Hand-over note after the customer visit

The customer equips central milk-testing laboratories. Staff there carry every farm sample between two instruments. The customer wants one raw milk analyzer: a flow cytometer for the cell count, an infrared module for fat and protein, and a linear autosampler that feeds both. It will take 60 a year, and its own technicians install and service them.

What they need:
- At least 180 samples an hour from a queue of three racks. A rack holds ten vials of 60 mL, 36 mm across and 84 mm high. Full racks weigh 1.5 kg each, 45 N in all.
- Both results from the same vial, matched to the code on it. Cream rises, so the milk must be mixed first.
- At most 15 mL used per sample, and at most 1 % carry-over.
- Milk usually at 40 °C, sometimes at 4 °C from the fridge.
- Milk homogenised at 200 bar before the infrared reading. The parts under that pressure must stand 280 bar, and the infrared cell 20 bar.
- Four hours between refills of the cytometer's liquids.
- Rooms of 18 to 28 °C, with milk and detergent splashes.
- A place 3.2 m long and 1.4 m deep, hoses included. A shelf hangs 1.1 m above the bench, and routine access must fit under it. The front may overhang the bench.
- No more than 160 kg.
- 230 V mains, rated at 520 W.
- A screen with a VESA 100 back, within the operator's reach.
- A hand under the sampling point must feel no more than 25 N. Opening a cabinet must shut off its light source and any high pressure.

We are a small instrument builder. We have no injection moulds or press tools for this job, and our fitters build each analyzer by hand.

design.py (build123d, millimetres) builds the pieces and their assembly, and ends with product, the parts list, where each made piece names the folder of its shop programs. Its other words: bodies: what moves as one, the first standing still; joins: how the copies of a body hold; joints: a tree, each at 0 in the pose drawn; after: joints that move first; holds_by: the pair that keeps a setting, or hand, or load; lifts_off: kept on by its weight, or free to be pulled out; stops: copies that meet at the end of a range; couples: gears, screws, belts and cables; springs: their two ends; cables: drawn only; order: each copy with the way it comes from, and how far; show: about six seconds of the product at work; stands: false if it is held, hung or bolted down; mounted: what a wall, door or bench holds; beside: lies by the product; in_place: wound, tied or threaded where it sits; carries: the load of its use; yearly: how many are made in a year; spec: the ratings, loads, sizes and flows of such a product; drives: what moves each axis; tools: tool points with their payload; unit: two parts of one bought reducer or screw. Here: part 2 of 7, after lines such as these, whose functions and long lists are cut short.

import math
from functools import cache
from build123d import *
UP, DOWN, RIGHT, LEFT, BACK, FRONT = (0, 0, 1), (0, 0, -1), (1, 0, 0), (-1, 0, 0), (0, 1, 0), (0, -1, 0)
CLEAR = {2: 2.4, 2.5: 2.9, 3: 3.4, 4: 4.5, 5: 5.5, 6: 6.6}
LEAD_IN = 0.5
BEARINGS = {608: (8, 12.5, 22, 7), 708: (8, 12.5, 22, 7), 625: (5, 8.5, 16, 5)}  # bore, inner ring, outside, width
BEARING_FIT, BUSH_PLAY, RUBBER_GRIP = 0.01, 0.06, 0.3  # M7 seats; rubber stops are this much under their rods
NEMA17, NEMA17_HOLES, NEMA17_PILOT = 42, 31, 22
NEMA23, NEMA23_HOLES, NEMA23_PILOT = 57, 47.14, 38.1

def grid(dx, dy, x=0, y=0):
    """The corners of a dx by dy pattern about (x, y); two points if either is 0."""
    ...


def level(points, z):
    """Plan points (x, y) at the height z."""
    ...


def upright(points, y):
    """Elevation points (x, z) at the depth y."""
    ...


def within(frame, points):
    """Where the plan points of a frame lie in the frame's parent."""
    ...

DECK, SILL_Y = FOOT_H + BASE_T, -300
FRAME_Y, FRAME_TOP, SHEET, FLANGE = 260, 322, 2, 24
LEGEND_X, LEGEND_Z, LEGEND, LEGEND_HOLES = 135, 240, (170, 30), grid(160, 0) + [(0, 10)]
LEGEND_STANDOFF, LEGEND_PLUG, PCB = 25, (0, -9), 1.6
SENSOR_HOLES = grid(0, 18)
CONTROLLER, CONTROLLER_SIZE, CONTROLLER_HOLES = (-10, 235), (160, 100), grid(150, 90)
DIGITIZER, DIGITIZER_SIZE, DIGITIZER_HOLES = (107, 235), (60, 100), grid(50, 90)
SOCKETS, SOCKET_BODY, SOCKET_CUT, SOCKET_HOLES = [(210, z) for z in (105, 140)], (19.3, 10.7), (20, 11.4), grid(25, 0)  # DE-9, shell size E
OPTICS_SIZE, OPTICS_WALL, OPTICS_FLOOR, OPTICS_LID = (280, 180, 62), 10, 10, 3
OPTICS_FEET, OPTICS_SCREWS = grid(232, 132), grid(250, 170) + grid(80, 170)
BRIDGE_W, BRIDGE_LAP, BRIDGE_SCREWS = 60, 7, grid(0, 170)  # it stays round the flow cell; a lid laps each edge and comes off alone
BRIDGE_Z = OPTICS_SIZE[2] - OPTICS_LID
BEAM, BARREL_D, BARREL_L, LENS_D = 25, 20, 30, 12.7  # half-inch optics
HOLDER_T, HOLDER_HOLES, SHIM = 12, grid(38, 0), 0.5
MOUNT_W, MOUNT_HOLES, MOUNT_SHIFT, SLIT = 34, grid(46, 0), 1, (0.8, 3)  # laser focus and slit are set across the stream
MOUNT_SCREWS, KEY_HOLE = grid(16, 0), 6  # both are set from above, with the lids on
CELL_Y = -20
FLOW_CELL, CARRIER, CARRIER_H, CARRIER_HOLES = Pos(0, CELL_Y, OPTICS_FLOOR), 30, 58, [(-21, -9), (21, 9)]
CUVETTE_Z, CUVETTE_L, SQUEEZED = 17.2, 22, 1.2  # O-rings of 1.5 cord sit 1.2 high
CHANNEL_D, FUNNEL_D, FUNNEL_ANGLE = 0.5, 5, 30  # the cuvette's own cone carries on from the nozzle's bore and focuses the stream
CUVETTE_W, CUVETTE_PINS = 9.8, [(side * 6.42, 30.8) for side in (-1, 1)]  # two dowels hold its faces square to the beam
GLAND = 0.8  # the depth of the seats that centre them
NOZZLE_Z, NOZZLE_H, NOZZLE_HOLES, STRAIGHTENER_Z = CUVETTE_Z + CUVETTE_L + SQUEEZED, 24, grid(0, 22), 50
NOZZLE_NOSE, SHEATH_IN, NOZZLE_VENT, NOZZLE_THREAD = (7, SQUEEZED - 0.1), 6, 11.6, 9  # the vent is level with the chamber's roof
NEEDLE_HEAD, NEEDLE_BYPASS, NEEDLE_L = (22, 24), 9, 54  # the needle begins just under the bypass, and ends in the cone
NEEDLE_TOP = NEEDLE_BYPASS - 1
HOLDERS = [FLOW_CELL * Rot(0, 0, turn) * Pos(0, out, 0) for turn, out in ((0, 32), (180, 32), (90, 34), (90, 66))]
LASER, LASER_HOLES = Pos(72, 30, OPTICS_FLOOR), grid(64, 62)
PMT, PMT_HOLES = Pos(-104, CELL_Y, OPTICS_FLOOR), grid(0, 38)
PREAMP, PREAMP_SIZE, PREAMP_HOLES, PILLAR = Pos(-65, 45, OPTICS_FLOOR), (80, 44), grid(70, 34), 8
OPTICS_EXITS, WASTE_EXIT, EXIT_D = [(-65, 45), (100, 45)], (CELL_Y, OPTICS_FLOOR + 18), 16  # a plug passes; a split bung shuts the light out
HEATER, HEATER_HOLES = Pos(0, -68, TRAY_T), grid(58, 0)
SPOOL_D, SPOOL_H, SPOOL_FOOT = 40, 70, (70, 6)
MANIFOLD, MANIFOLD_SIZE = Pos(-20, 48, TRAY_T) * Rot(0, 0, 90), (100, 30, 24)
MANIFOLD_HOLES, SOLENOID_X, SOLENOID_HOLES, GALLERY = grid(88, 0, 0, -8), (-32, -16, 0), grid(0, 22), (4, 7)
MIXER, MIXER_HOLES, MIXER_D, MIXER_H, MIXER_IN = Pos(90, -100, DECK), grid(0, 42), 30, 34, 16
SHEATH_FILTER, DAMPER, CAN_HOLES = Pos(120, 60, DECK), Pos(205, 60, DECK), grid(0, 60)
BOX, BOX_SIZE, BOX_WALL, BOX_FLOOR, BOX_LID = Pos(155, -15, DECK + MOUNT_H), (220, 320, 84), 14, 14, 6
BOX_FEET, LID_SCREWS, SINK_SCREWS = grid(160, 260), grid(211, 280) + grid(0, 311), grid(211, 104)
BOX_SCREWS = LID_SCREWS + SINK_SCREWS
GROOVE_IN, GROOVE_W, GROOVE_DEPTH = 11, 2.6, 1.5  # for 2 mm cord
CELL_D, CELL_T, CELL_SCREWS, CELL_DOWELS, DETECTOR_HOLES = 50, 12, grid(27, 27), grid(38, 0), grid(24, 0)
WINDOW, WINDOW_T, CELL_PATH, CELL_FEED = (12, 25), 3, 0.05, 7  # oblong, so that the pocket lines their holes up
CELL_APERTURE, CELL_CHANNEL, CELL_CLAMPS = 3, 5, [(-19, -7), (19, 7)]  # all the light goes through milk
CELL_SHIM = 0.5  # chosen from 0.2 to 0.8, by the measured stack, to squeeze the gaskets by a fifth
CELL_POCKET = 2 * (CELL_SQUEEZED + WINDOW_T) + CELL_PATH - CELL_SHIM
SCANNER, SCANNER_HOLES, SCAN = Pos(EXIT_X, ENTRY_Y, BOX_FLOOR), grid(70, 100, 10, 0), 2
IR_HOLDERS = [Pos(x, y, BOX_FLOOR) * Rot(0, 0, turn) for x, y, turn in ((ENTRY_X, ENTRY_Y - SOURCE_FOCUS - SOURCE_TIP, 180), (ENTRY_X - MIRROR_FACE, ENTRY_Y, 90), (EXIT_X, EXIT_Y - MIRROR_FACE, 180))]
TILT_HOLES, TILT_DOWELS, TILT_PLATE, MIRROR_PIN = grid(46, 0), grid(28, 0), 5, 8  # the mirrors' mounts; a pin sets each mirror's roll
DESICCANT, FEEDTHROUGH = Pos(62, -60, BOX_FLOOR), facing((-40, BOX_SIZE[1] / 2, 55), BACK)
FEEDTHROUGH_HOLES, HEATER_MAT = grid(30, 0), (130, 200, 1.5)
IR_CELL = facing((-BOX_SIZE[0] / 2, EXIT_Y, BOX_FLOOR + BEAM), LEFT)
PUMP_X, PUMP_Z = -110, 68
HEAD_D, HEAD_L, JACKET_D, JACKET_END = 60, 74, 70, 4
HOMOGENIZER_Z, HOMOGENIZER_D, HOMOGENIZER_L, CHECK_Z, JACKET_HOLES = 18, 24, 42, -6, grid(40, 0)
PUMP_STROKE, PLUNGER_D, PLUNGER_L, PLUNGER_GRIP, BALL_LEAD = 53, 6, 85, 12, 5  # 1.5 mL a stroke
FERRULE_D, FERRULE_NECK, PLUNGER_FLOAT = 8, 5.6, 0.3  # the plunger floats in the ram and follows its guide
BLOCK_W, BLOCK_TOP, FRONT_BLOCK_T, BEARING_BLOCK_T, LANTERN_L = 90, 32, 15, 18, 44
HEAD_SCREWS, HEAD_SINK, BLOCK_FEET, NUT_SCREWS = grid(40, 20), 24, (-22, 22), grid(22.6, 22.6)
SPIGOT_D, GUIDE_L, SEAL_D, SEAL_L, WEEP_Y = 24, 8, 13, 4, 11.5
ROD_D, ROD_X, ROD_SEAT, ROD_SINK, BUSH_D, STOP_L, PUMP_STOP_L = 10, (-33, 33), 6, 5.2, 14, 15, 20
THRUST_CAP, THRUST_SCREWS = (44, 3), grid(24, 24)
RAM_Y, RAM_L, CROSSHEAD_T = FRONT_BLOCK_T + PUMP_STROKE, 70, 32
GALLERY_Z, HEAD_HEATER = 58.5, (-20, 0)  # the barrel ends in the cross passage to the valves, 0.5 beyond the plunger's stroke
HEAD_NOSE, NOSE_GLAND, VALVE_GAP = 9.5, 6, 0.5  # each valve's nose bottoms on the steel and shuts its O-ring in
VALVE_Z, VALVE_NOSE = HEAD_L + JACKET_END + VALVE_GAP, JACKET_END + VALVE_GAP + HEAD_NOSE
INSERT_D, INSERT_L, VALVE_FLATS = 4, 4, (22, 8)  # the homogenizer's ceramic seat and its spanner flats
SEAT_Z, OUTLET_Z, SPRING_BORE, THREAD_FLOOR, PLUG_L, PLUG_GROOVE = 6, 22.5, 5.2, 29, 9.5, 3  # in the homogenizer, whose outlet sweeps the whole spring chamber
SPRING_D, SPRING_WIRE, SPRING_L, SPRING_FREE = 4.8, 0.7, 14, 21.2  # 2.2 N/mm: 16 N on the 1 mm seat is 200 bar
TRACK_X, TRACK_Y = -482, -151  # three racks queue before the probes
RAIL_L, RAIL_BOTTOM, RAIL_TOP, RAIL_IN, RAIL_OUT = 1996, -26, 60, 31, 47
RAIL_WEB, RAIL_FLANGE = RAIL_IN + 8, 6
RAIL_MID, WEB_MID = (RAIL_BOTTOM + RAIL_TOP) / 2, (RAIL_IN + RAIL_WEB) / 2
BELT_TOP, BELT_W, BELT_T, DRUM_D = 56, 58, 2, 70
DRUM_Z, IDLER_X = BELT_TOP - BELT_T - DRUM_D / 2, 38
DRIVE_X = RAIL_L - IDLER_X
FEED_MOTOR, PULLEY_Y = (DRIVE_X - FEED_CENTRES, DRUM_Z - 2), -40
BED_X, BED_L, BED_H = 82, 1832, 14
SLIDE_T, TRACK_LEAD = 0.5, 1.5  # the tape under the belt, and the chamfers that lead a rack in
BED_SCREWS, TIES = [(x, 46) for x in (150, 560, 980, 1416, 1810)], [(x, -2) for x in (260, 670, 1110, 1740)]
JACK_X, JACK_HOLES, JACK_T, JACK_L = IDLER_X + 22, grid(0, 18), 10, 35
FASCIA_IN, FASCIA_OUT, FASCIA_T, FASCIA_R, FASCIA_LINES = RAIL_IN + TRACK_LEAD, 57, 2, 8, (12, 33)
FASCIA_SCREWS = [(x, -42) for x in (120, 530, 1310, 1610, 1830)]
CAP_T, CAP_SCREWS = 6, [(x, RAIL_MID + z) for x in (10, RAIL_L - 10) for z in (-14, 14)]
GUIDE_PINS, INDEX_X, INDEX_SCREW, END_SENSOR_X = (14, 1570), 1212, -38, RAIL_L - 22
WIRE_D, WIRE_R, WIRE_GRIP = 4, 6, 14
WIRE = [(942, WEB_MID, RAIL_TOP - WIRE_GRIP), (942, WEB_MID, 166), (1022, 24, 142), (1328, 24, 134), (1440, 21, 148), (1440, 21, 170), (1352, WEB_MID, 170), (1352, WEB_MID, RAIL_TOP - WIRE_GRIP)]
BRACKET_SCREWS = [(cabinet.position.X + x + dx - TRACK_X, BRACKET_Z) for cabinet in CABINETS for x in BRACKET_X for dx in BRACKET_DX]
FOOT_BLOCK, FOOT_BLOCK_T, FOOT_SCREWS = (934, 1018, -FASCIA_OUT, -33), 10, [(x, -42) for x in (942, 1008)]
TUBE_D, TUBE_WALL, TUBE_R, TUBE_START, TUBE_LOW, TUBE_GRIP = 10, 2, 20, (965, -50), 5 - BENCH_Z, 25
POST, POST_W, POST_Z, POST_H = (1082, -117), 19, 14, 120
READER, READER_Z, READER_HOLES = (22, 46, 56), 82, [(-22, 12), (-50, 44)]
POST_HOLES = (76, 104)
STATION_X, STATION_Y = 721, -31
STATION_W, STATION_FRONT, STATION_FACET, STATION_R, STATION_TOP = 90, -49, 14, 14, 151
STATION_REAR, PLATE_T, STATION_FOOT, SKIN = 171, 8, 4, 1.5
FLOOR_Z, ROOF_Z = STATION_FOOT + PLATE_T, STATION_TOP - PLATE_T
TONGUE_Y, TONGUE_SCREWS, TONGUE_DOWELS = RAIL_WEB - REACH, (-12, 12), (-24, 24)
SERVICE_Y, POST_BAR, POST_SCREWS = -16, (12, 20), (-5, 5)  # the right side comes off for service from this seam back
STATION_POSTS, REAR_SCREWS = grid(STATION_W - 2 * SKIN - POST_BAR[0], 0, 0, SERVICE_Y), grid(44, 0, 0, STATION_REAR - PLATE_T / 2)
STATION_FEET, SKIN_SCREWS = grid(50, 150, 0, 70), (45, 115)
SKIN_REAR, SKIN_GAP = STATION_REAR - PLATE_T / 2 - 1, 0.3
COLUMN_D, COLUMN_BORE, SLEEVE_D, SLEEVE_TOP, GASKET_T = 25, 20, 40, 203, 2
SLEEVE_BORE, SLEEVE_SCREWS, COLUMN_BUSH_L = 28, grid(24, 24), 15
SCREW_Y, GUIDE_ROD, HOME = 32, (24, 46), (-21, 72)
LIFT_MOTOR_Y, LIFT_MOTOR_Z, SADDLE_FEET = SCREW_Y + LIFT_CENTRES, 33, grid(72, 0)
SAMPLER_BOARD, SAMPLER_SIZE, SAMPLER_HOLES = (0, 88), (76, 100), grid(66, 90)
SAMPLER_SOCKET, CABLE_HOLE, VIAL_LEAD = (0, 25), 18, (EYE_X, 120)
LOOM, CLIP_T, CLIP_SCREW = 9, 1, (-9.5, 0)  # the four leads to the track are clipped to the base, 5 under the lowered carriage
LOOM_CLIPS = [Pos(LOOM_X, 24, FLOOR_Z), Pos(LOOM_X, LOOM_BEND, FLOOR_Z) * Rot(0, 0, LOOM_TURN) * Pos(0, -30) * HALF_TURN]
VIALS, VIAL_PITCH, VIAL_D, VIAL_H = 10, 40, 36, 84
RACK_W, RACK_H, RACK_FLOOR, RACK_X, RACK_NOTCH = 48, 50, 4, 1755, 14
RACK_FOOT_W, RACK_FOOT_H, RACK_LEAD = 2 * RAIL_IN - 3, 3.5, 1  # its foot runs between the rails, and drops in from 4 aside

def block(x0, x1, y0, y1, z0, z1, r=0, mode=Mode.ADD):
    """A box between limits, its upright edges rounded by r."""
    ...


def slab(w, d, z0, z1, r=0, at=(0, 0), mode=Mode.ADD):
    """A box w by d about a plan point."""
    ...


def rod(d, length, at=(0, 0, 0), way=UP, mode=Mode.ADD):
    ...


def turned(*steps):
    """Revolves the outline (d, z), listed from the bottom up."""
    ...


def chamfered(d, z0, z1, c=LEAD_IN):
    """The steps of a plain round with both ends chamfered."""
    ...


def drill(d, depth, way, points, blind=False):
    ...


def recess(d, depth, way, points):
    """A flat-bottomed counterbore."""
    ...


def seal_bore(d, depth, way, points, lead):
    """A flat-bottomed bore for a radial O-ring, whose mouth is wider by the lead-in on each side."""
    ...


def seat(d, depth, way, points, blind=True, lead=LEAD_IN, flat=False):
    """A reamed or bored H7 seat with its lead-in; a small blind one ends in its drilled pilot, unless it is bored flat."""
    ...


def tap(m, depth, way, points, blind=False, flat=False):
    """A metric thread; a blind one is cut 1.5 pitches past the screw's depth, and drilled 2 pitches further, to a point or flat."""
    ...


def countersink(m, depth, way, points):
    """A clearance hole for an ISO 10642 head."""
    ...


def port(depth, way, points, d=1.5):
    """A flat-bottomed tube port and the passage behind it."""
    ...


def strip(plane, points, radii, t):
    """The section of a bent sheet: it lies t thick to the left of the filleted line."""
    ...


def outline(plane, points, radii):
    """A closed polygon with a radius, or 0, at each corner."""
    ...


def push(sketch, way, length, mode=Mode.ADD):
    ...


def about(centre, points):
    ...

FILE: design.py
def bare_board(size, holes):
    with BuildPart() as board:
        slab(*size, 0, PCB)
        drill(3.2, PCB, DOWN, level(holes, PCB))
    return board.part


@cache
def make_controller_board():
    return bare_board(CONTROLLER_SIZE, CONTROLLER_HOLES)


@cache
def make_digitizer_board():
    return bare_board(DIGITIZER_SIZE, DIGITIZER_HOLES)


@cache
def make_legend_board():
    return bare_board(LEGEND, LEGEND_HOLES)


def make_preamplifier_board():
    return bare_board(PREAMP_SIZE, PREAMP_HOLES)


def make_sampler_board():
    return bare_board(SAMPLER_SIZE, SAMPLER_HOLES)


# ---- Wet parts of both modules ----
@cache
def make_heater_spool():
    foot, h = SPOOL_FOOT
    with BuildPart() as spool:
        turned((foot - 1, 0), (foot, 0.5), (foot, h - 0.5), (foot - 1, h), (SPOOL_D, h), (SPOOL_D, SPOOL_H - 1), (SPOOL_D - 2, SPOOL_H))
        seat(10, 50, DOWN, [(0, 0, SPOOL_H)])
        drill(CLEAR[4], h, DOWN, level(HEATER_HOLES, h))
        tap(4, SPOOL_D / 2 - 4.5, BACK, [(0, -SPOOL_D / 2, SPOOL_H - 5)])
    return spool.part


@cache
def make_manifold():
    (w, d, h), (y, z) = MANIFOLD_SIZE, GALLERY
    with BuildPart() as manifold:
        slab(w, d, 0, h, 3)
        drill(CLEAR[4], h, DOWN, level(MANIFOLD_HOLES, h))
        tap(2.5, 6, DOWN, level([p for x in SOLENOID_X for p in about((x, 0), SOLENOID_HOLES)], h), blind=True)
        drill(2, h - z, DOWN, [(x, side * y, h) for x in SOLENOID_X for side in (-1, 1)], blind=True)
        port(d / 2 - y + 0.5, BACK, [(x, -d / 2, z) for x in SOLENOID_X], d=2)
        port(w / 2 + SOLENOID_X[-1] + 0.5, RIGHT, [(-w / 2, y, z)], d=3)
    return manifold.part


def make_mixing_chamber():
    with BuildPart() as mixer:
        turned((53, 0), (54, 0.5), (54, 5.5), (53, 6), (MIXER_D, 6), (MIXER_D, MIXER_H - 1), (MIXER_D - 2, MIXER_H))
        port(MIXER_H - MIXER_IN + 0.5, DOWN, [(0, 0, MIXER_H)], d=2)
        port(MIXER_D / 2, LEFT, [(MIXER_D / 2, 0, MIXER_IN)])
        port(MIXER_D / 2, RIGHT, [(-MIXER_D / 2, 0, MIXER_IN)])
        drill(CLEAR[4], 6, DOWN, level(MIXER_HOLES, 6))
    return mixer.part


# ---- Cytometer optics ----
def housing(size, wall, floor, feet, lid_screws):
    w, d, h = size
    slab(w, d, 0, h, 8)
    slab(w - 2 * wall, d - 2 * wall, floor, h, 12, mode=Mode.SUBTRACT)
    drill(CLEAR[5], floor, UP, level(feet, 0))
    tap(4, 8, DOWN, level(lid_screws, h), blind=True)


def make_optical_housing():
    with BuildPart() as case:
        housing(OPTICS_SIZE, OPTICS_WALL, OPTICS_FLOOR, OPTICS_FEET, OPTICS_SCREWS)
        slab(BRIDGE_W + 0.4, OPTICS_SIZE[1], BRIDGE_Z, OPTICS_SIZE[2], mode=Mode.SUBTRACT)
        tap(4, 8, DOWN, level(BRIDGE_SCREWS, BRIDGE_Z), blind=True)
        patterns = [*zip(HOLDERS, (MOUNT_HOLES, HOLDER_HOLES, HOLDER_HOLES, MOUNT_HOLES)), (FLOW_CELL, CARRIER_HOLES), (LASER, LASER_HOLES), (PMT, PMT_HOLES), (PREAMP, PREAMP_HOLES)]
        tap(3, OPTICS_FLOOR, UP, level([p for frame, holes in patterns for p in within(frame, holes)], 0))
        drill(EXIT_D, OPTICS_WALL, FRONT, upright(OPTICS_EXITS, OPTICS_SIZE[1] / 2))
        drill(EXIT_D, OPTICS_WALL, LEFT, [(OPTICS_SIZE[0] / 2, *WASTE_EXIT)])
    return case.part


FOCUS_KEYS, SLIT_KEYS = (within(holder, MOUNT_SCREWS) for holder in HOLDERS[::3])


def make_optical_bridge():
    with BuildPart() as bridge:
        slab(BRIDGE_W, OPTICS_SIZE[1], 0, OPTICS_LID, 1)
        slab(CARRIER + 1, CARRIER + 1, 0, OPTICS_LID, 1, (0, CELL_Y), Mode.SUBTRACT)
        drill(CLEAR[4], OPTICS_LID, UP, level(BRIDGE_SCREWS, 0))
        drill(KEY_HOLE, OPTICS_LID, UP, level(FOCUS_KEYS, 0))
    return bridge.part


def lid_half(side):
    """The lid to the left (-1) or right (1) of the bridge."""
    inner, outer, d = side * (BRIDGE_W / 2 - BRIDGE_LAP), side * OPTICS_SIZE[0] / 2, OPTICS_SIZE[1] / 2
    push(outline(Plane.XY, [(inner, -d), (outer, -d), (outer, d), (inner, d)][::side], [1, 8, 8, 1]), UP, OPTICS_LID)
    drill(CLEAR[4], OPTICS_LID, UP, [(x, y, 0) for x, y in OPTICS_SCREWS if x * side > 0])


def make_optical_lid():
    with BuildPart() as lid:
        lid_half(-1)
        drill(KEY_HOLE, OPTICS_LID, UP, level(SLIT_KEYS, 0))
    return lid.part


def make_laser_lid():
    with BuildPart() as lid:
        lid_half(1)
    return lid.part


def pedestal(foot, w, h, depth):
    """An upright w wide on a foot 6 high."""
    points = [(-foot / 2, 0), (foot / 2, 0), (foot / 2, 6), (w / 2, 6), (w / 2, h), (-w / 2, h), (-w / 2, 6), (-foot / 2, 6)]
    push(outline(Plane.XZ.offset(depth / 2), points, [0] * 8), BACK, depth)


@cache
def make_optic_holder():
    with BuildPart() as holder:
        pedestal(46, 28, BEAM + 15, HOLDER_T)
        seat(BARREL_D, HOLDER_T, FRONT, [(0, HOLDER_T / 2, BEAM)], blind=False)
        drill(CLEAR[3], 6, DOWN, level(HOLDER_HOLES, 6))
        tap(3, 5.5, DOWN, [(0, 0, BEAM + 15)])
    return holder.part


@cache
def make_lens_mount():
    """Two screws bear on the barrel's shoulders: one eased and one driven slide it along the slot's floor, and both tight lock it."""
    with BuildPart() as mount:
        pedestal(MOUNT_W + 20, MOUNT_W, BEAM + 15, HOLDER_T)
        with BuildSketch(Plane.XZ), Locations((0, BEAM)):
            SlotOverall(BARREL_D + 2 * MOUNT_SHIFT, BARREL_D)
        extrude(amount=HOLDER_T, both=True, mode=Mode.SUBTRACT)
        drill(CLEAR[3], 6, DOWN, level(MOUNT_HOLES, 6))
        tap(3, 10, DOWN, level(MOUNT_SCREWS, BEAM + 15))
    return mount.part


@cache
def make_lens_barrel():
    with BuildPart() as barrel:
        turned(*chamfered(BARREL_D - 0.04, -BARREL_L / 2, BARREL_L / 2))
        drill(10, BARREL_L, DOWN, [(0, 0, BARREL_L / 2)])
        seat(LENS_D + 0.05, 6, DOWN, [(0, 0, BARREL_L / 2)])
        seat(LENS_D + 0.05, 6, UP, [(0, 0, -BARREL_L / 2)])
    return barrel.part


def make_slit_stop():
    """The objective images the stream on the slit, which shuts out the glow round it."""
    with BuildPart() as stop:
        with BuildSketch():
            Circle(LENS_D / 2 - 0.1)
            Rectangle(*SLIT, mode=Mode.SUBTRACT)
        extrude(amount=SHIM)
    return stop.part


def make_cell_carrier():
    floor, half = CUVETTE_Z - SQUEEZED, CARRIER / 2
    with BuildPart() as carrier:
        pedestal(50, CARRIER, CARRIER_H, CARRIER)
        seat(14, CARRIER_H - floor - GLAND, DOWN, [(0, 0, CARRIER_H)])
        recess(8, GLAND, DOWN, [(0, 0, floor + GLAND)])
        drill(4, 6, DOWN, [(0, 0, floor)], blind=True)
        port(half, LEFT, [(half, 0, floor - 5)])
        drill(5, CARRIER, BACK, [(0, -half, BEAM)])
        drill(12, half, RIGHT, [(-half, 0, BEAM)])
        seat(3, CARRIER, LEFT, [(half, y, z) for y, z in CUVETTE_PINS], blind=False, lead=0.3)
        drill(CLEAR[3], 6, DOWN, level(CARRIER_HOLES, 6))
        tap(3, 6, DOWN, level(NOZZLE_HOLES, CARRIER_H), blind=True)
    return carrier.part


def make_sheath_nozzle():
    """Its nose all but meets the quartz, so the bore runs on into the cuvette's cone and the O-ring lies outside the stream."""
    shoulder, step, (nose_d, nose_l) = NOZZLE_Z - CARRIER_H, STRAIGHTENER_Z - CARRIER_H, NOZZLE_NOSE
    with BuildPart() as nozzle:
        turned((nose_d, shoulder - nose_l), (nose_d, shoulder), (13, shoulder), (13.96, shoulder + 0.5), (13.96, 0), *chamfered(CARRIER, 0, NOZZLE_H))
        drill(9, NOZZLE_H - step, DOWN, [(0, 0, NOZZLE_H)], blind=True)
        drill(FUNNEL_D, step - shoulder + nose_l, UP, [(0, 0, shoulder - nose_l)])
        seal_bore(10, 2, DOWN, [(0, 0, NOZZLE_H)], lead=0.3)  # plain, for the holder's O-ring
        tap(10, NOZZLE_THREAD, DOWN, [(0, 0, NOZZLE_H - 2)])
        port(CARRIER / 2 - 3, LEFT, [(CARRIER / 2, 0, SHEATH_IN)])
        port(CARRIER / 2 - 3, RIGHT, [(-CARRIER / 2, 0, NOZZLE_VENT)])
        drill(CLEAR[3], NOZZLE_H, DOWN, level(NOZZLE_HOLES, NOZZLE_H))
    return nozzle.part


def make_flow_straightener():
    with BuildPart() as disc:
        with BuildSketch():
            Circle(4.4)
            Circle(0.82, mode=Mode.SUBTRACT)
            with PolarLocations(2.5, 6):
                Circle(0.5, mode=Mode.SUBTRACT)
        extrude(amount=SHIM)
    return disc.part


def make_needle_holder():
    """The mixture comes in on top; what isn't metered down the needle leaves by the side."""
    (d, h), crest = NEEDLE_HEAD, -NOZZLE_THREAD - 0.3
    with BuildPart() as holder:
        turned((8.2, -12), (8.6, -11.8), (8.6, crest - 0.7), (10, crest), (10, -2), (8.4, -2), (8.4, 0), (14, 0), (14, 4), *chamfered(d, 4, h))
        port(h - NEEDLE_TOP, DOWN, [(0, 0, h)])
        port(d / 2, LEFT, [(d / 2, 0, NEEDLE_BYPASS)])
        drill(1.6, 12 + NEEDLE_TOP, UP, [(0, 0, -12)])
    return holder.part


# ---- Infrared box and cell ----
def box_ring(inset):
    """The box's plan, set in from its outside."""
    return BOX_SIZE[0] - 2 * inset, BOX_SIZE[1] - 2 * inset, 12 + BOX_WALL - inset


def make_infrared_box():
    h = BOX_SIZE[2]
    with BuildPart() as box:
        housing(BOX_SIZE, BOX_WALL, BOX_FLOOR, BOX_FEET, BOX_SCREWS)
        with BuildSketch(Plane.XY.offset(h)):
            RectangleRounded(*box_ring(GROOVE_IN - GROOVE_W / 2))
            RectangleRounded(*box_ring(GROOVE_IN + GROOVE_W / 2), mode=Mode.SUBTRACT)
        extrude(amount=-GROOVE_DEPTH, mode=Mode.SUBTRACT)
        tap(3, 6, DOWN, level([p for holder, holes in zip(IR_HOLDERS, (HOLDER_HOLES, TILT_HOLES, TILT_HOLES)) for p in within(holder, holes)], BOX_FLOOR), blind=True)
        seat(3, 5, DOWN, level([p for holder in IR_HOLDERS[1:] for p in within(holder, TILT_DOWELS)], BOX_FLOOR), lead=0.3)
        tap(4, 7, DOWN, level(within(SCANNER, SCANNER_HOLES) + within(DESICCANT, CAN_HOLES), BOX_FLOOR), blind=True)
        drill(16, BOX_WALL, RIGHT, [tuple(IR_CELL.position)])
        tap(4, 6, RIGHT, [tuple((IR_CELL * Pos(x, y)).position) for x, y in CELL_SCREWS], blind=True)
        drill(16, BOX_WALL, FRONT, [tuple(FEEDTHROUGH.position)])
        tap(3, 6, FRONT, [tuple((FEEDTHROUGH * Pos(x, y)).position) for x, y in FEEDTHROUGH_HOLES], blind=True)
    return box.part


def make_infrared_lid():
    with BuildPart() as lid:
        slab(*BOX_SIZE[:2], 0, BOX_LID, 8)
        drill(CLEAR[4], BOX_LID, UP, level(BOX_SCREWS, 0))
    return lid.part


def cell_half():
    turned(*chamfered(CELL_D, 0, CELL_T))
    drill(CELL_APERTURE, CELL_T, DOWN, [(0, 0, CELL_T)])
    drill(CLEAR[4], CELL_T, DOWN, level(CELL_SCREWS, CELL_T))


def window_pocket(z):
    w, d = (size + 0.1 for size in WINDOW)
    with BuildSketch(Plane.XY.offset(z), mode=Mode.PRIVATE) as pocket:
        Rectangle(w, d)
        with Locations(*grid(w - 2, d - 2)):  # room for the windows' corners
            Circle(2)
    return pocket.sketch


def make_inner_cell_half():
    with BuildPart() as half:
        cell_half()
        push(window_pocket(CELL_T), DOWN, CELL_POCKET, Mode.SUBTRACT)
        recess(22, SQUEEZED, UP, [(0, 0, 0)])
        recess(2 * CELL_APERTURE, 2.5, UP, [(0, 0, 0)])
        seat(3, 5, DOWN, level(CELL_DOWELS, CELL_T), lead=0.3)
        tap(3, 4, DOWN, level(CELL_CLAMPS, CELL_T), blind=True)
    return half.part


def make_cell_shim():
    with BuildPart() as shim:
        rod(CELL_D - 2 * LEAD_IN, CELL_SHIM)
        push(window_pocket(0), UP, CELL_SHIM, Mode.SUBTRACT)
        drill(CLEAR[4], CELL_SHIM, UP, level(CELL_SCREWS, 0))
        drill(CLEAR[3], CELL_SHIM, UP, level(CELL_CLAMPS, 0))
        drill(3.2, CELL_SHIM, UP, level(CELL_DOWELS, 0))
    return shim.part


def make_outer_cell_half():
    with BuildPart() as half:
        cell_half()
        recess(2 * CELL_APERTURE, CELL_T - 2, DOWN, [(0, 0, CELL_T)])
        seat(3.03, 5.5, UP, level(CELL_DOWELS, 0), lead=0.3)
        for side, way in ((1, FRONT), (-1, BACK)):
            port(CELL_D / 2 - CELL_FEED, way, [(0, side * CELL_D / 2, CELL_T / 2)])
            drill(1, CELL_T / 2, UP, [(0, side * CELL_FEED, 0)], blind=True)
        drill(CLEAR[3], CELL_T, DOWN, level(CELL_CLAMPS, CELL_T))  # these two close the cell on the bench
        tap(3, 5, DOWN, level(DETECTOR_HOLES, CELL_T), blind=True)
    return half.part


# ---- Pressure pump: its blocks stand on the base, with z = 0 at the plunger's axis ----
def pump_block(t, inner, way):
    """The rods bottom in seats in its inner face, and screws from the other face draw them home: they carry the thrust."""
    w, floor, outer = BLOCK_W, DECK - PUMP_Z, t - inner
    push(outline(Plane.XZ, [(-w / 2, floor), (w / 2, floor), (w / 2, BLOCK_TOP), (-w / 2, BLOCK_TOP)], [0, 0, 5, 5]), BACK, t)
    tap(5, 10, UP, [(x, t / 2, floor) for x in BLOCK_FEET], blind=True)
    seat(ROD_D, ROD_SEAT, way, [(x, inner, 0) for x in ROD_X], flat=True)
    drill(CLEAR[5], t, way, [(x, inner, 0) for x in ROD_X])
    recess(9, ROD_SINK, tuple(-Vector(way)), [(x, outer, 0) for x in ROD_X])


def make_front_block():
    with BuildPart() as plate:
        pump_block(FRONT_BLOCK_T, FRONT_BLOCK_T, FRONT)
        seat(SPIGOT_D, GUIDE_L, BACK, [(0, 0, 0)])
        drill(PLUNGER_D + 1, FRONT_BLOCK_T, FRONT, [(0, FRONT_BLOCK_T, 0)])
        drill(4, PUMP_Z - DECK, UP, [(0, WEEP_Y, DECK - PUMP_Z)])  # what passes the seal drips out under the cabinet
        drill(4.5, FRONT_BLOCK_T, FRONT, upright([HEAD_HEATER], FRONT_BLOCK_T))  # for the leads of the heater that it shuts in
        tap(5, FRONT_BLOCK_T, FRONT, upright(HEAD_SCREWS, FRONT_BLOCK_T))
    return plate.part


def make_bearing_block():
    _, _, outside, width = BEARINGS[708]
    with BuildPart() as plate:
        pump_block(BEARING_BLOCK_T, 0, BACK)
        rod(NEMA23_PILOT, 2, (0, BEARING_BLOCK_T, 0), BACK)  # centres the motor's lantern
        drill(18, BEARING_BLOCK_T + 2, BACK, [(0, 0, 0)])
        seat(outside - BEARING_FIT, 2 * width, BACK, [(0, 0, 0)])  # the shoulder takes the pressure stroke, the cap the return
        tap(3, 6, BACK, upright(THRUST_SCREWS, 0), blind=True)
        tap(4, BEARING_BLOCK_T, BACK, upright(grid(NEMA23_HOLES, NEMA23_HOLES), 0))
    return plate.part


def make_bearing_cap():
    d, t = THRUST_CAP
    with BuildPart() as cap:
        rod(d, t)
        drill(18, t, DOWN, [(0, 0, t)])
        drill(CLEAR[3], t, DOWN, level(THRUST_SCREWS, t))
    return cap.part

def make_motor_plate():
    """A lantern between the bearing block and the motor, with a window for the coupling's screws."""
    with BuildPart() as plate:
        slab(NEMA23, NEMA23, 0, LANTERN_L, 4)
        seat(NEMA23_PILOT + 0.05, LANTERN_L, DOWN, [(0, 0, LANTERN_L)], blind=False)
        drill(CLEAR[4], LANTERN_L, DOWN, level(grid(NEMA23_HOLES, NEMA23_HOLES), LANTERN_L))
        drill(22, 14, BACK, [(0, -NEMA23 / 2, LANTERN_L / 2)])
    return plate.part


def make_crosshead():
    with BuildPart() as head:
        push(outline(Plane.XZ, [(-BLOCK_W / 2, -22), (BLOCK_W / 2, -22), (BLOCK_W / 2, 22), (-BLOCK_W / 2, 22)], [8] * 4), BACK, CROSSHEAD_T)
        seat(24.05, CROSSHEAD_T, FRONT, [(0, CROSSHEAD_T, 0)], blind=False)
        seat(BUSH_D, CROSSHEAD_T, FRONT, [(x, CROSSHEAD_T, 0) for x in ROD_X], blind=False)
        drill(CLEAR[4], CROSSHEAD_T, FRONT, upright(NUT_SCREWS, CROSSHEAD_T))
    return head.part


def make_ram():
    with BuildPart() as ram:
        turned(*chamfered(42, 0, 8), (22, 8), (22, RAM_L - 1), (20, RAM_L))
        drill(13, PUMP_STROKE + 1, UP, [(0, 0, 0)], blind=True)
        recess(FERRULE_D + PLUNGER_FLOAT, PLUNGER_GRIP, DOWN, [(0, 0, RAM_L)])
        tap(3, 7.5, FRONT, [(0, 11, RAM_L - PLUNGER_GRIP / 2)])
        tap(4, 8, UP, level(NUT_SCREWS, 0))
    return ram.part


def make_pump_head():
    spigot = 0.2 - GUIDE_L
    with BuildPart() as head:
        turned((SPIGOT_D - 1.03, spigot), (SPIGOT_D - 0.03, spigot + 0.5), (SPIGOT_D - 0.03, 0), *chamfered(HEAD_D, 0, HEAD_L))
        drill(PLUNGER_D + 0.3, GALLERY_Z - spigot, UP, [(0, 0, spigot)], blind=True)
        seat(SEAL_D, SEAL_L - spigot, UP, [(0, 0, spigot)])  # the seal, and behind it the guide
        recess(9, HEAD_SINK, DOWN, level(HEAD_SCREWS, HEAD_L))
        drill(CLEAR[5], HEAD_L - HEAD_SINK, UP, level(HEAD_SCREWS, 0))
        drill(6, 50, UP, level([HEAD_HEATER], 0), blind=True)
        tap(10, 6, DOWN, [(0, HOMOGENIZER_Z, HEAD_L), (0, CHECK_Z, HEAD_L)], blind=True, flat=True)
        drill(1.5, HEAD_L - GALLERY_Z, DOWN, [(0, HOMOGENIZER_Z, HEAD_L), (0, CHECK_Z, HEAD_L)], blind=True)
        port(HEAD_D / 2 - CHECK_Z + 0.5, FRONT, [(0, HEAD_D / 2, GALLERY_Z)], d=2)  # the highest point: air leaves here
        port(HEAD_D / 2 - 1, LEFT, [(HEAD_D / 2, 0, GALLERY_Z)], d=2)  # for the relief valve
        tap(3, 6, DOWN, level(JACKET_HOLES, HEAD_L), blind=True)
    return head.part


def make_plunger_guide():
    """Backs the seal and centres the plunger, with 0.02 a side."""
    with BuildPart() as guide:
        turned((SEAL_D - 0.63, 0), (SEAL_D - 0.03, 0.3), (SEAL_D - 0.03, GUIDE_L))
        seat(PLUNGER_D + 0.04, GUIDE_L, UP, [(0, 0, 0)], blind=False, lead=0.3)
    return guide.part


def make_pump_jacket():
    start, end = 5, HEAD_L + JACKET_END
    with BuildPart() as jacket:
        turned((JACKET_D - 1, start), (JACKET_D, start + 0.5), (JACKET_D, end - 2), (JACKET_D - 4, end))
        seat(HEAD_D + 0.4, HEAD_L - start, UP, [(0, 0, start)])
        drill(11, JACKET_END, DOWN, [(0, HOMOGENIZER_Z, end), (0, CHECK_Z, end)])
        drill(CLEAR[3], JACKET_END, DOWN, level(JACKET_HOLES, end))
        drill(13, 6, FRONT, [(0, JACKET_D / 2, GALLERY_Z)])
        drill(13, 6, LEFT, [(JACKET_D / 2, 0, GALLERY_Z)])
    return jacket.part


def make_homogenizer():
    nose, crest, (across, high) = -VALVE_NOSE, HEAD_NOSE - VALVE_NOSE - 5.3, VALVE_FLATS
    with BuildPart() as valve:
        turned((8.3, nose), (8.7, nose + 0.2), (8.7, crest - 0.7), (10, crest), (10, -2), (8.4, -2), (8.4, 0), *chamfered(HOMOGENIZER_D, 0, HOMOGENIZER_L, 1))
        drill(6.8, HOMOGENIZER_L - THREAD_FLOOR, DOWN, [(0, 0, HOMOGENIZER_L)], blind=True)
        seal_bore(SPRING_BORE, THREAD_FLOOR - SEAT_Z, DOWN, [(0, 0, THREAD_FLOOR)], lead=0.35)  # guides ball and spring, and seals on the plug
        seat(INSERT_D, INSERT_L, DOWN, [(0, 0, SEAT_Z)], lead=0)
        tap(8, HOMOGENIZER_L - THREAD_FLOOR - 2, DOWN, [(0, 0, HOMOGENIZER_L)])
        recess(NOSE_GLAND, SQUEEZED, UP, [(0, 0, nose)])
        drill(1.5, SEAT_Z - INSERT_L - nose, UP, [(0, 0, nose)], blind=True)
        port(HOMOGENIZER_D / 2, RIGHT, [(-HOMOGENIZER_D / 2, 0, OUTLET_Z)], d=1.2)
        for side in (-1, 1):
            slab(HOMOGENIZER_D, 4, 0, high, at=(0, side * (across / 2 + 2)), mode=Mode.SUBTRACT)
    return valve.part


def make_spring_plug():
    """Seals the homogenizer's spring chamber from the screw that sets it."""
    d, root = SPRING_BORE - 0.1, SPRING_BORE - 1.6  # a 1 mm cord is squeezed by a fifth
    with BuildPart() as plug:
        turned((d - 0.5, 0), (d - 0.1, 0.2), (d - 0.1, PLUG_GROOVE - 2), (root, PLUG_GROOVE - 2), (root, PLUG_GROOVE), (d - 0.1, PLUG_GROOVE), (d, PLUG_GROOVE + 1), (d, PLUG_L - 0.4), (d - 0.8, PLUG_L))
    return plug.part


def coil(d, wire, length):
    """The room that a fitted coil spring takes."""
    with BuildPart() as spring:
        rod(d, length)
        rod(d - 2 * wire, length, mode=Mode.SUBTRACT)
    return spring.part


def make_valve_spring():
    return coil(SPRING_D, SPRING_WIRE, SPRING_L)


# ---- Conveyor ----
def rail_section(side):
    """The C section (y, z) of the rear (1) or front (-1) rail."""
    low, high = RAIL_BOTTOM + RAIL_FLANGE, RAIL_TOP - RAIL_FLANGE
    points = [(RAIL_IN, RAIL_BOTTOM), (RAIL_OUT, RAIL_BOTTOM), (RAIL_OUT, low), (RAIL_WEB, low), (RAIL_WEB, high), (RAIL_OUT, high), (RAIL_OUT, RAIL_TOP)]
    lead_in = [(RAIL_IN + TRACK_LEAD, RAIL_TOP), (RAIL_IN, RAIL_TOP - TRACK_LEAD)]
    return outline(Plane.YZ, [(side * y, z) for y, z in points + lead_in], [0.5, 1, 0.5, 0.5, 0.5, 0.5, 1.5, 0.5, 0.5])


STATION_AT = STATION_X - TRACK_X
TONGUE_Z = STATION_FOOT + PLATE_T / 2
STATION_SCREWS = [(STATION_AT + x, TONGUE_Z) for x in TONGUE_SCREWS]
STATION_DOWELS = [(STATION_AT + x, TONGUE_Z) for x in TONGUE_DOWELS]
CABLE_WAY = (STATION_AT, 27)
IDLER_SLOT, BEARING_SINK = (IDLER_X, 24, 8.1), 6  # middle, length, width


def rail(side):
    face, web, out = side * RAIL_IN, RAIL_WEB - RAIL_IN, (0, side, 0)
    push(rail_section(side), RIGHT, RAIL_L)
    with BuildSketch(Plane.XZ) as slot:
        with Locations((IDLER_SLOT[0], DRUM_Z)):
            SlotOverall(*IDLER_SLOT[1:])
    push(slot.sketch, out, RAIL_OUT, mode=Mode.SUBTRACT)
    drill(18, web, out, [(DRIVE_X, face, DRUM_Z)])
    seat(BEARINGS[608][2] - BEARING_FIT, BEARING_SINK, out, [(DRIVE_X, face, DRUM_Z)])
    drill(CLEAR[4], web, out, upright(BED_SCREWS, face))
    drill(CLEAR[5], web, out, upright(TIES, face))
    tap(3, web, out, upright(CAP_SCREWS + about((JACK_X, DRUM_Z), JACK_HOLES), face))
    return face, web, out


def make_rear_rail():
    with BuildPart() as beam:
        face, web, out = rail(1)
        tap(5, web, out, upright(BRACKET_SCREWS, face))
        drill(CLEAR[4], web, out, upright(STATION_SCREWS, face))
        seat(4.03, web, out, upright(STATION_DOWELS, face), blind=False, lead=0.3)
        drill(CABLE_HOLE, web, out, upright([CABLE_WAY], face))
        tap(4, 8, DOWN, [(x, WEB_MID, RAIL_TOP) for x in (*GUIDE_PINS, INDEX_X)], blind=True)
        tap(3, 6, DOWN, [(x, WEB_MID, RAIL_TOP) for x in (INDEX_X + INDEX_SCREW, *(END_SENSOR_X + y for _, y in SENSOR_HOLES))], blind=True)
        drill(WIRE_D + 0.1, WIRE_GRIP + 1, DOWN, [(x, y, RAIL_TOP) for x, y, _ in (WIRE[0], WIRE[-1])], blind=True)
    return beam.part


def make_front_rail():
    with BuildPart() as beam:
        face, web, out = rail(-1)
        drill(10, web, out, upright(STATION_SCREWS + [(TUBE_START[0] + 40, CABLE_WAY[1])], face))  # for the key, and the reader's cable
        drill(NEMA17_PILOT + 2, web, out, upright([FEED_MOTOR], face))  # this and its screws' holes are wide, to tension the belt
        drill(4.5, web, out, upright(grid(NEMA17_HOLES, NEMA17_HOLES, *FEED_MOTOR), face))
        tap(4, RAIL_FLANGE, UP, level(FASCIA_SCREWS + FOOT_SCREWS, RAIL_BOTTOM))
    return beam.part


def bed_section():
    top, leg = BELT_TOP - BELT_T - SLIDE_T, RAIL_IN - 6
    half = [(leg, top - 3), (leg, top - BED_H), (RAIL_IN, top - BED_H), (RAIL_IN, top)]
    return outline(Plane.YZ, half + [(-y, z) for y, z in half[::-1]], [2, 0.5, 0.5, 0.5, 0.5, 0.5, 0.5, 2])


def make_belt_bed():
    with BuildPart() as bed:
        push(bed_section(), RIGHT, BED_L)
        for side, way in ((1, FRONT), (-1, BACK)):
            tap(4, 6, way, [(x - BED_X, side * RAIL_IN, z) for x, z in BED_SCREWS])
    return bed.part


def fascia_section():
    top, bottom = RAIL_TOP + FASCIA_T, RAIL_BOTTOM - FASCIA_T
    with BuildSketch() as section:
        add(strip(Plane.XY, [(-FASCIA_IN, top), (-FASCIA_OUT, top), (-FASCIA_OUT, bottom), (-RAIL_IN, bottom)], [FASCIA_R, FASCIA_T + 0.5], FASCIA_T))
        with Locations(*[(-FASCIA_OUT, z) for z in FASCIA_LINES]):
            Rectangle(0.7, 0.7, rotation=45, mode=Mode.SUBTRACT)
        chamfer(section.vertices().sort_by_distance((-FASCIA_IN, top, 0))[0], TRACK_LEAD)
    return Plane.YZ * section.sketch


def make_fascia():
    with BuildPart() as fascia:
        push(fascia_section(), RIGHT, RAIL_L)
        drill(CLEAR[4], FASCIA_T, UP, level(FASCIA_SCREWS + FOOT_SCREWS, RAIL_BOTTOM - FASCIA_T))
        drill(6.5, FASCIA_T, UP, level([TUBE_START], RAIL_BOTTOM - FASCIA_T))
    return fascia.part


def end_cap(y0, y1, h, r):
    """A black cap on a rail's end, with a tongue in the rail's hollow; y is counted from the belt's middle."""
    with BuildPart() as cap:
        push(outline(Plane.YZ, [(y0, -h / 2), (y1, -h / 2), (y1, h / 2), (y0, h / 2)], [4, r, r, 4]), LEFT, CAP_T)
        block(0, 16, RAIL_WEB, RAIL_WEB + 5, -20, 20)
        drill(CLEAR[3], 5, FRONT, [(x, RAIL_WEB + 5, z - RAIL_MID) for x, z in CAP_SCREWS[:2]])
    return cap.part


@cache
def make_rear_cap():
    return end_cap(RAIL_IN, RAIL_OUT, RAIL_TOP - RAIL_BOTTOM, 6)


@cache
def make_front_cap():
    return end_cap(RAIL_IN, FASCIA_OUT, RAIL_TOP - RAIL_BOTTOM + 2 * FASCIA_T, FASCIA_R)


@cache
def make_tie_rod():
    with BuildPart() as tie:
        turned(*chamfered(12, -RAIL_IN, RAIL_IN))
        tap(5, 8, DOWN, [(0, 0, RAIL_IN)], blind=True)
        tap(5, 8, UP, [(0, 0, -RAIL_IN)], blind=True)
    return tie.part


END_FLOAT = 0.2  # so that no shaft is pinched between its bearings
IDLER_END = (BELT_W - END_FLOAT) / 2


def make_idler_drum():
    _, _, outside, width = BEARINGS[608]
    with BuildPart() as drum:
        turned(*chamfered(DRUM_D, -IDLER_END, IDLER_END, 1))
        drill(18, 2 * IDLER_END, DOWN, [(0, 0, IDLER_END)])
        seat(outside - BEARING_FIT, width, DOWN, [(0, 0, IDLER_END)])
        seat(outside - BEARING_FIT, width, UP, [(0, 0, -IDLER_END)])
    return drum.part


DRUM_HUB = RAIL_IN + BEARING_SINK - BEARINGS[608][3]  # where the bearings' inner rings begin


def make_drive_drum():
    with BuildPart() as drum:
        hub = DRUM_HUB - END_FLOAT / 2
        turned((12, -hub), (12, -BELT_W / 2), *chamfered(DRUM_D, -BELT_W / 2, BELT_W / 2, 1), (12, BELT_W / 2), (12, hub))
        seat(8.02, 2 * hub, DOWN, [(0, 0, hub)], blind=False)
        drill(6, 18, FRONT, [(0, DRUM_D / 2, 0)], blind=True)
        tap(5, DRUM_D / 2 - 20, FRONT, [(0, 18, 0)])
    return drum.part


DRIVE_FLAT, DRIVE_FLATS = 3.5, (0, -PULLEY_Y + 3)  # for the set screws of drum and pulley


def make_drive_shaft():
    with BuildPart() as shaft:
        turned(*chamfered(8, -RAIL_IN - BEARING_SINK, FASCIA_OUT - 3))
        for z in DRIVE_FLATS:
            block(-5, 5, DRIVE_FLAT, 5, z - 3.5, z + 3.5, mode=Mode.SUBTRACT)
    return shaft.part


def make_idler_shaft():
    with BuildPart() as shaft:
        turned(*chamfered(8, -RAIL_OUT, RAIL_OUT))
    return shaft.part


@cache
def make_idler_spacer():
    with BuildPart() as spacer:
        t = RAIL_IN - BELT_W / 2
        turned((12, 0), (12, t))
        drill(8.1, t, DOWN, [(0, 0, t)])
    return spacer.part


@cache
def make_jack_block():
    with BuildPart() as jack:
        slab(12, 28, 0, JACK_T, 2)
        drill(CLEAR[3], JACK_T, DOWN, level(JACK_HOLES, JACK_T))
        tap(4, 12, LEFT, [(6, 0, JACK_T / 2)])
    return jack.part


INDEX_T = 6


@cache
def make_guide_pin():
    with BuildPart() as pin:
        turned((3, -8), (4, -7.5), (4, -1.6), (3, -1.6), (3, 0), (8, 0), (8, 14), (6, 15))
    return pin.part


def make_index_pin():
    with BuildPart() as pin:
        turned((3, -INDEX_T - 6), (4, -INDEX_T - 5.5), (4, -1.6), (3, -1.6), (3, 0), (10, 0), (10, 14), (8, 15))
    return pin.part


INDEX_EYE = 14  # the sensor that counts the rack's notches


def make_index_bar():
    with BuildPart() as bar:
        plan = [(-50, 6), (-50, -4), (-28, -4), (-18, -9), (-8, -4), (48, -4), (48, 6)]
        push(outline(Plane.XY, plan, [3, 3, 5, 4, 5, 3, 3]), UP, INDEX_T)
        drill(CLEAR[4], INDEX_T, DOWN, [(0, 0, INDEX_T)])
        drill(CLEAR[3], INDEX_T, DOWN, [(INDEX_SCREW, 0, INDEX_T)])
        tap(3, 10, FRONT, [(INDEX_EYE, 6, INDEX_T / 2)])
    return bar.part


def bent_rod(points, r, d, bore=0):
    with BuildPart() as bent:
        with BuildLine() as path:
            for start, middle, end in bends_of(points, r):
                Line(start, end) if middle is None else ThreePointArc(start, middle, end)
        with BuildSketch(Plane(points[0], z_dir=Vector(points[1]) - Vector(points[0]))):
            Circle(d / 2)
            if bore:
                Circle(bore / 2, mode=Mode.SUBTRACT)
        sweep(path=path.wire())
    return bent.part


def bends_of(points, r):
    """The straights (start, None, end) and arcs (start, middle, end) of a line with rounded corners."""
    p = [Vector(q) for q in points]
    parts, here = [], p[0]
    for a, b, c in zip(p, p[1:], p[2:]):
        u, v = (b - a).normalized(), (c - b).normalized()
        half = math.radians(u.get_angle(v)) / 2
        start, end = b - u * r * math.tan(half), b + v * r * math.tan(half)
        parts += [(here, None, start), (start, b + (v - u).normalized() * r * (1 / math.cos(half) - 1), end)]
        here = end
    return parts + [(here, None, p[-1])]


def make_lid_guide():
    return bent_rod(WIRE, WIRE_R, WIRE_D)


TUBE = [(*TUBE_START, RAIL_BOTTOM - FASCIA_T), (*TUBE_START, TUBE_LOW), (*POST, TUBE_LOW), (*POST, POST_Z + TUBE_GRIP)]


def make_reader_tube():
    return bent_rod(TUBE, TUBE_R, TUBE_D, TUBE_D - 2 * TUBE_WALL)


def make_reader_foot():
    with BuildPart() as foot:
        block(*FOOT_BLOCK, -FOOT_BLOCK_T, 0, 3)
        drill(CLEAR[4], FOOT_BLOCK_T, DOWN, level(FOOT_SCREWS, 0))
        seat(TUBE_D + 0.05, FOOT_BLOCK_T, UP, level([TUBE_START], -FOOT_BLOCK_T), blind=False)
        tap(4, FOOT_BLOCK[3] - TUBE_START[1] - TUBE_D / 2 + 0.5, FRONT, [(TUBE_START[0], FOOT_BLOCK[3], -FOOT_BLOCK_T / 2)])
    return foot.part


def make_reader_post():
    with BuildPart() as post:
        slab(POST_W, POST_W, 0, POST_H)
        drill(TUBE_D + 0.1, POST_H / 2 + 1, UP, [(0, 0, 0)])
        drill(10.5, POST_H / 2, DOWN, [(0, 0, POST_H)], blind=True)
        tap(12, 11, DOWN, [(0, 0, POST_H)])
        tap(4, 5, RIGHT, [(-POST_W / 2, 0, 8)])
        tap(3, 5, LEFT, [(POST_W / 2, 0, z) for z in POST_HOLES])
    return post.part


READER_SCREWS = [(y, READER_Z - POST_Z + z) for y, z in READER_HOLES]


def make_reader_plate():
    y, z = -POST_W / 2 - 2 - READER[1], READER_Z - POST_Z
    with BuildPart() as plate:
        push(outline(Plane.YZ, [(y, z), (POST_W / 2, z), (POST_W / 2, POST_H), (y, POST_H)], [3] * 4), RIGHT, SHEET)
        drill(CLEAR[3], SHEET, RIGHT, [(0, 0, z) for z in POST_HOLES] + [(0, y, z) for y, z in READER_SCREWS])
    return plate.part


def make_rack():
    """Both sides are alike, so it runs either way round."""
    length = VIALS * VIAL_PITCH + 10
    with BuildPart() as rack:
        slab(length, RACK_FOOT_W, 0, RACK_FOOT_H, 12)
        chamfer(rack.edges().group_by(Axis.Z)[0], RACK_LEAD)
        slab(length, RACK_W, RACK_FOOT_H, RACK_H, 12)
        with BuildSketch(Plane.XY.offset(RACK_FLOOR)):
            with GridLocations(VIAL_PITCH, 0, VIALS, 1):
                Circle(VIAL_D / 2 + 0.2)
        extrude(amount=RACK_H, mode=Mode.SUBTRACT)
        with BuildSketch(Plane.XY.offset(RACK_H / 3)):  # windows for each vial's code
            with GridLocations(VIAL_PITCH, 0, VIALS, 1):
                Rectangle(16, RACK_FOOT_W)
        extrude(amount=RACK_H, mode=Mode.SUBTRACT)
        with BuildSketch(Plane.XY.offset(RACK_FOOT_H)):  # notches for the index sensor
            with GridLocations(VIAL_PITCH, RACK_W, VIALS - 1, 2):
                Circle(RACK_NOTCH / 2)
        extrude(amount=RACK_H, mode=Mode.SUBTRACT)
    return rack.part


# ---- Sampling station ----
def station_plan(rear):
    """The station's sides and faceted front, from the left rear corner round to the right."""
    w = STATION_W / 2
    left = [(-w, rear), (-w, STATION_FRONT + STATION_FACET), (STATION_FACET - w, STATION_FRONT)]
    return left + [(-x, y) for x, y in left[::-1]]


def lift_seats(z, way):
    """The lead screw's bearing and the guide rod's hole, in the base or the top plate."""
    _, _, outside, width = BEARINGS[625]
    seat(outside, width, way, [(0, SCREW_Y, z)])  # H7: the bearing is tight on the screw, and slides in here
    recess(12, width + 1, way, [(0, SCREW_Y, z)])
    recess(ROD_D + 0.05, width, way, level([GUIDE_ROD], z))


def make_station_base():
    with BuildPart() as base:
        plan, tongue = station_plan(STATION_REAR), STATION_W / 2 - STATION_FACET
        plan[3:3] = [(-tongue, TONGUE_Y), (tongue, TONGUE_Y)]
        push(outline(Plane.XY.offset(STATION_FOOT), plan, [2, STATION_R, 6, 1, 1, 6, STATION_R, 2]), UP, PLATE_T)
        lift_seats(FLOOR_Z, DOWN)
        countersink(4, PLATE_T, UP, level(STATION_POSTS + REAR_SCREWS, STATION_FOOT))
        tap(4, PLATE_T, DOWN, level(about((0, LIFT_MOTOR_Y), SADDLE_FEET), FLOOR_Z))
        tap(3, PLATE_T, DOWN, level([p for clip in LOOM_CLIPS for p in within(clip, [CLIP_SCREW])], FLOOR_Z))
        tap(4, 8, BACK, [(x, TONGUE_Y, TONGUE_Z) for x in TONGUE_SCREWS], blind=True)
        seat(4, 8, BACK, [(x, TONGUE_Y, TONGUE_Z) for x in TONGUE_DOWELS], lead=0.3)
    return base.part


def make_station_top():
    with BuildPart() as top:
        push(outline(Plane.XY.offset(ROOF_Z), station_plan(STATION_REAR), [2, *[STATION_R] * 4, 2]), UP, PLATE_T)
        lift_seats(ROOF_Z, UP)
        seat(SLEEVE_BORE, PLATE_T, UP, [(0, 0, ROOF_Z)], blind=False)
        drill(CLEAR[3], PLATE_T, UP, level(SLEEVE_SCREWS, ROOF_Z))
        drill(5, PLATE_T, UP, level([VIAL_LEAD], ROOF_Z))
        countersink(4, PLATE_T, DOWN, level(STATION_POSTS + REAR_SCREWS, STATION_TOP))
        tap(3, 4, UP, level(about(HOME, grid(18, 0)), ROOF_Z), blind=True)
    return top.part


def make_station_cover():
    with BuildPart() as cover:
        plan = station_plan(STATION_REAR)[:-1] + [(STATION_W / 2, SERVICE_Y - SKIN_GAP)]
        push(strip(Plane.XY.offset(FLOOR_Z + SKIN_GAP), plan, [STATION_R] * 4, SKIN), UP, ROOF_Z - FLOOR_Z - 2 * SKIN_GAP)
        drill(CABLE_HOLE, SKIN, BACK, [(0, STATION_FRONT, CABLE_WAY[1])])
        drill(CLEAR[3], SKIN, RIGHT, [(-STATION_W / 2, SKIN_REAR, z) for z in SKIN_SCREWS])
        drill(CLEAR[3], SKIN, LEFT, [(STATION_W / 2, SERVICE_Y + POST_SCREWS[0], z) for z in SKIN_SCREWS])
    return cover.part


SERVICE_SCREWS = [(STATION_W / 2, y, z) for y in (SERVICE_Y + POST_SCREWS[1], SKIN_REAR) for z in SKIN_SCREWS]


def make_service_panel():
    """Four screws bare the belt, lead screw, sensors and the board's plugs."""
    with BuildPart() as panel:
        block(STATION_W / 2 - SKIN, STATION_W / 2, SERVICE_Y + SKIN_GAP, STATION_REAR, FLOOR_Z + SKIN_GAP, ROOF_Z - SKIN_GAP)
        drill(CLEAR[3], SKIN, LEFT, SERVICE_SCREWS)
    return panel.part


def make_station_back():
    w = STATION_W / 2 - SKIN
    with BuildPart() as back:
        block(-w, w, FLOOR_Z, ROOF_Z, -PLATE_T, 0)
        slab(*SOCKET_CUT, -PLATE_T, 0, 2, SAMPLER_SOCKET, Mode.SUBTRACT)
        tap(3, PLATE_T, DOWN, level(about(SAMPLER_BOARD, SAMPLER_HOLES) + about(SAMPLER_SOCKET, SOCKET_HOLES), 0))
        for z, way in ((FLOOR_Z, BACK), (ROOF_Z, FRONT)):
            tap(4, 8, way, [(x, z, -PLATE_T / 2) for x, _ in REAR_SCREWS], blind=True)
        for x, way in ((-w, RIGHT), (w, LEFT)):
            tap(3, 4.5, way, [(x, z, 1 - PLATE_T / 2) for z in SKIN_SCREWS], blind=True)
    return back.part


@cache
def make_station_post():
    with BuildPart() as post:
        slab(*POST_BAR, FLOOR_Z, ROOF_Z)
        tap(4, 8, DOWN, [(0, 0, ROOF_Z)], blind=True)
        tap(4, 8, UP, [(0, 0, FLOOR_Z)], blind=True)
        tap(3, 4.5, LEFT, [(POST_BAR[0] / 2, y, z) for y in POST_SCREWS for z in SKIN_SCREWS], blind=True)
    return post.part


def make_motor_saddle():
    leg, tip, top = 26, STATION_W / 2 - 3, LIFT_MOTOR_Z - SHEET
    with BuildPart() as saddle:
        section = [(-tip, FLOOR_Z), (2 - leg, FLOOR_Z), (2 - leg, top), (leg - 2, top), (leg - 2, FLOOR_Z), (tip, FLOOR_Z)]
        push(strip(Plane.XZ.offset(NEMA17 / 2 + 1), section, [2 * SHEET, SHEET, SHEET, 2 * SHEET], SHEET), BACK, NEMA17 + 2)
        drill(NEMA17_PILOT + 0.5, SHEET, UP, [(0, 0, top)])
        drill(CLEAR[3], SHEET, UP, level(grid(NEMA17_HOLES, NEMA17_HOLES), top))
        with BuildSketch(Plane.XY.offset(FLOOR_Z)):  # slots to tension the belt
            with Locations(*SADDLE_FEET):
                SlotOverall(9, CLEAR[4], rotation=90)
        extrude(amount=SHEET, mode=Mode.SUBTRACT)
    return saddle.part


SLEEVE_Z = STATION_TOP + GASKET_T


def make_guide_sleeve():
    with BuildPart() as sleeve:
        turned(*chamfered(SLEEVE_D, SLEEVE_Z, SLEEVE_TOP))
        seat(SLEEVE_BORE, SLEEVE_TOP - SLEEVE_Z, DOWN, [(0, 0, SLEEVE_TOP)], blind=False)
        tap(3, 6, UP, level(SLEEVE_SCREWS, SLEEVE_Z), blind=True)
    return sleeve.part
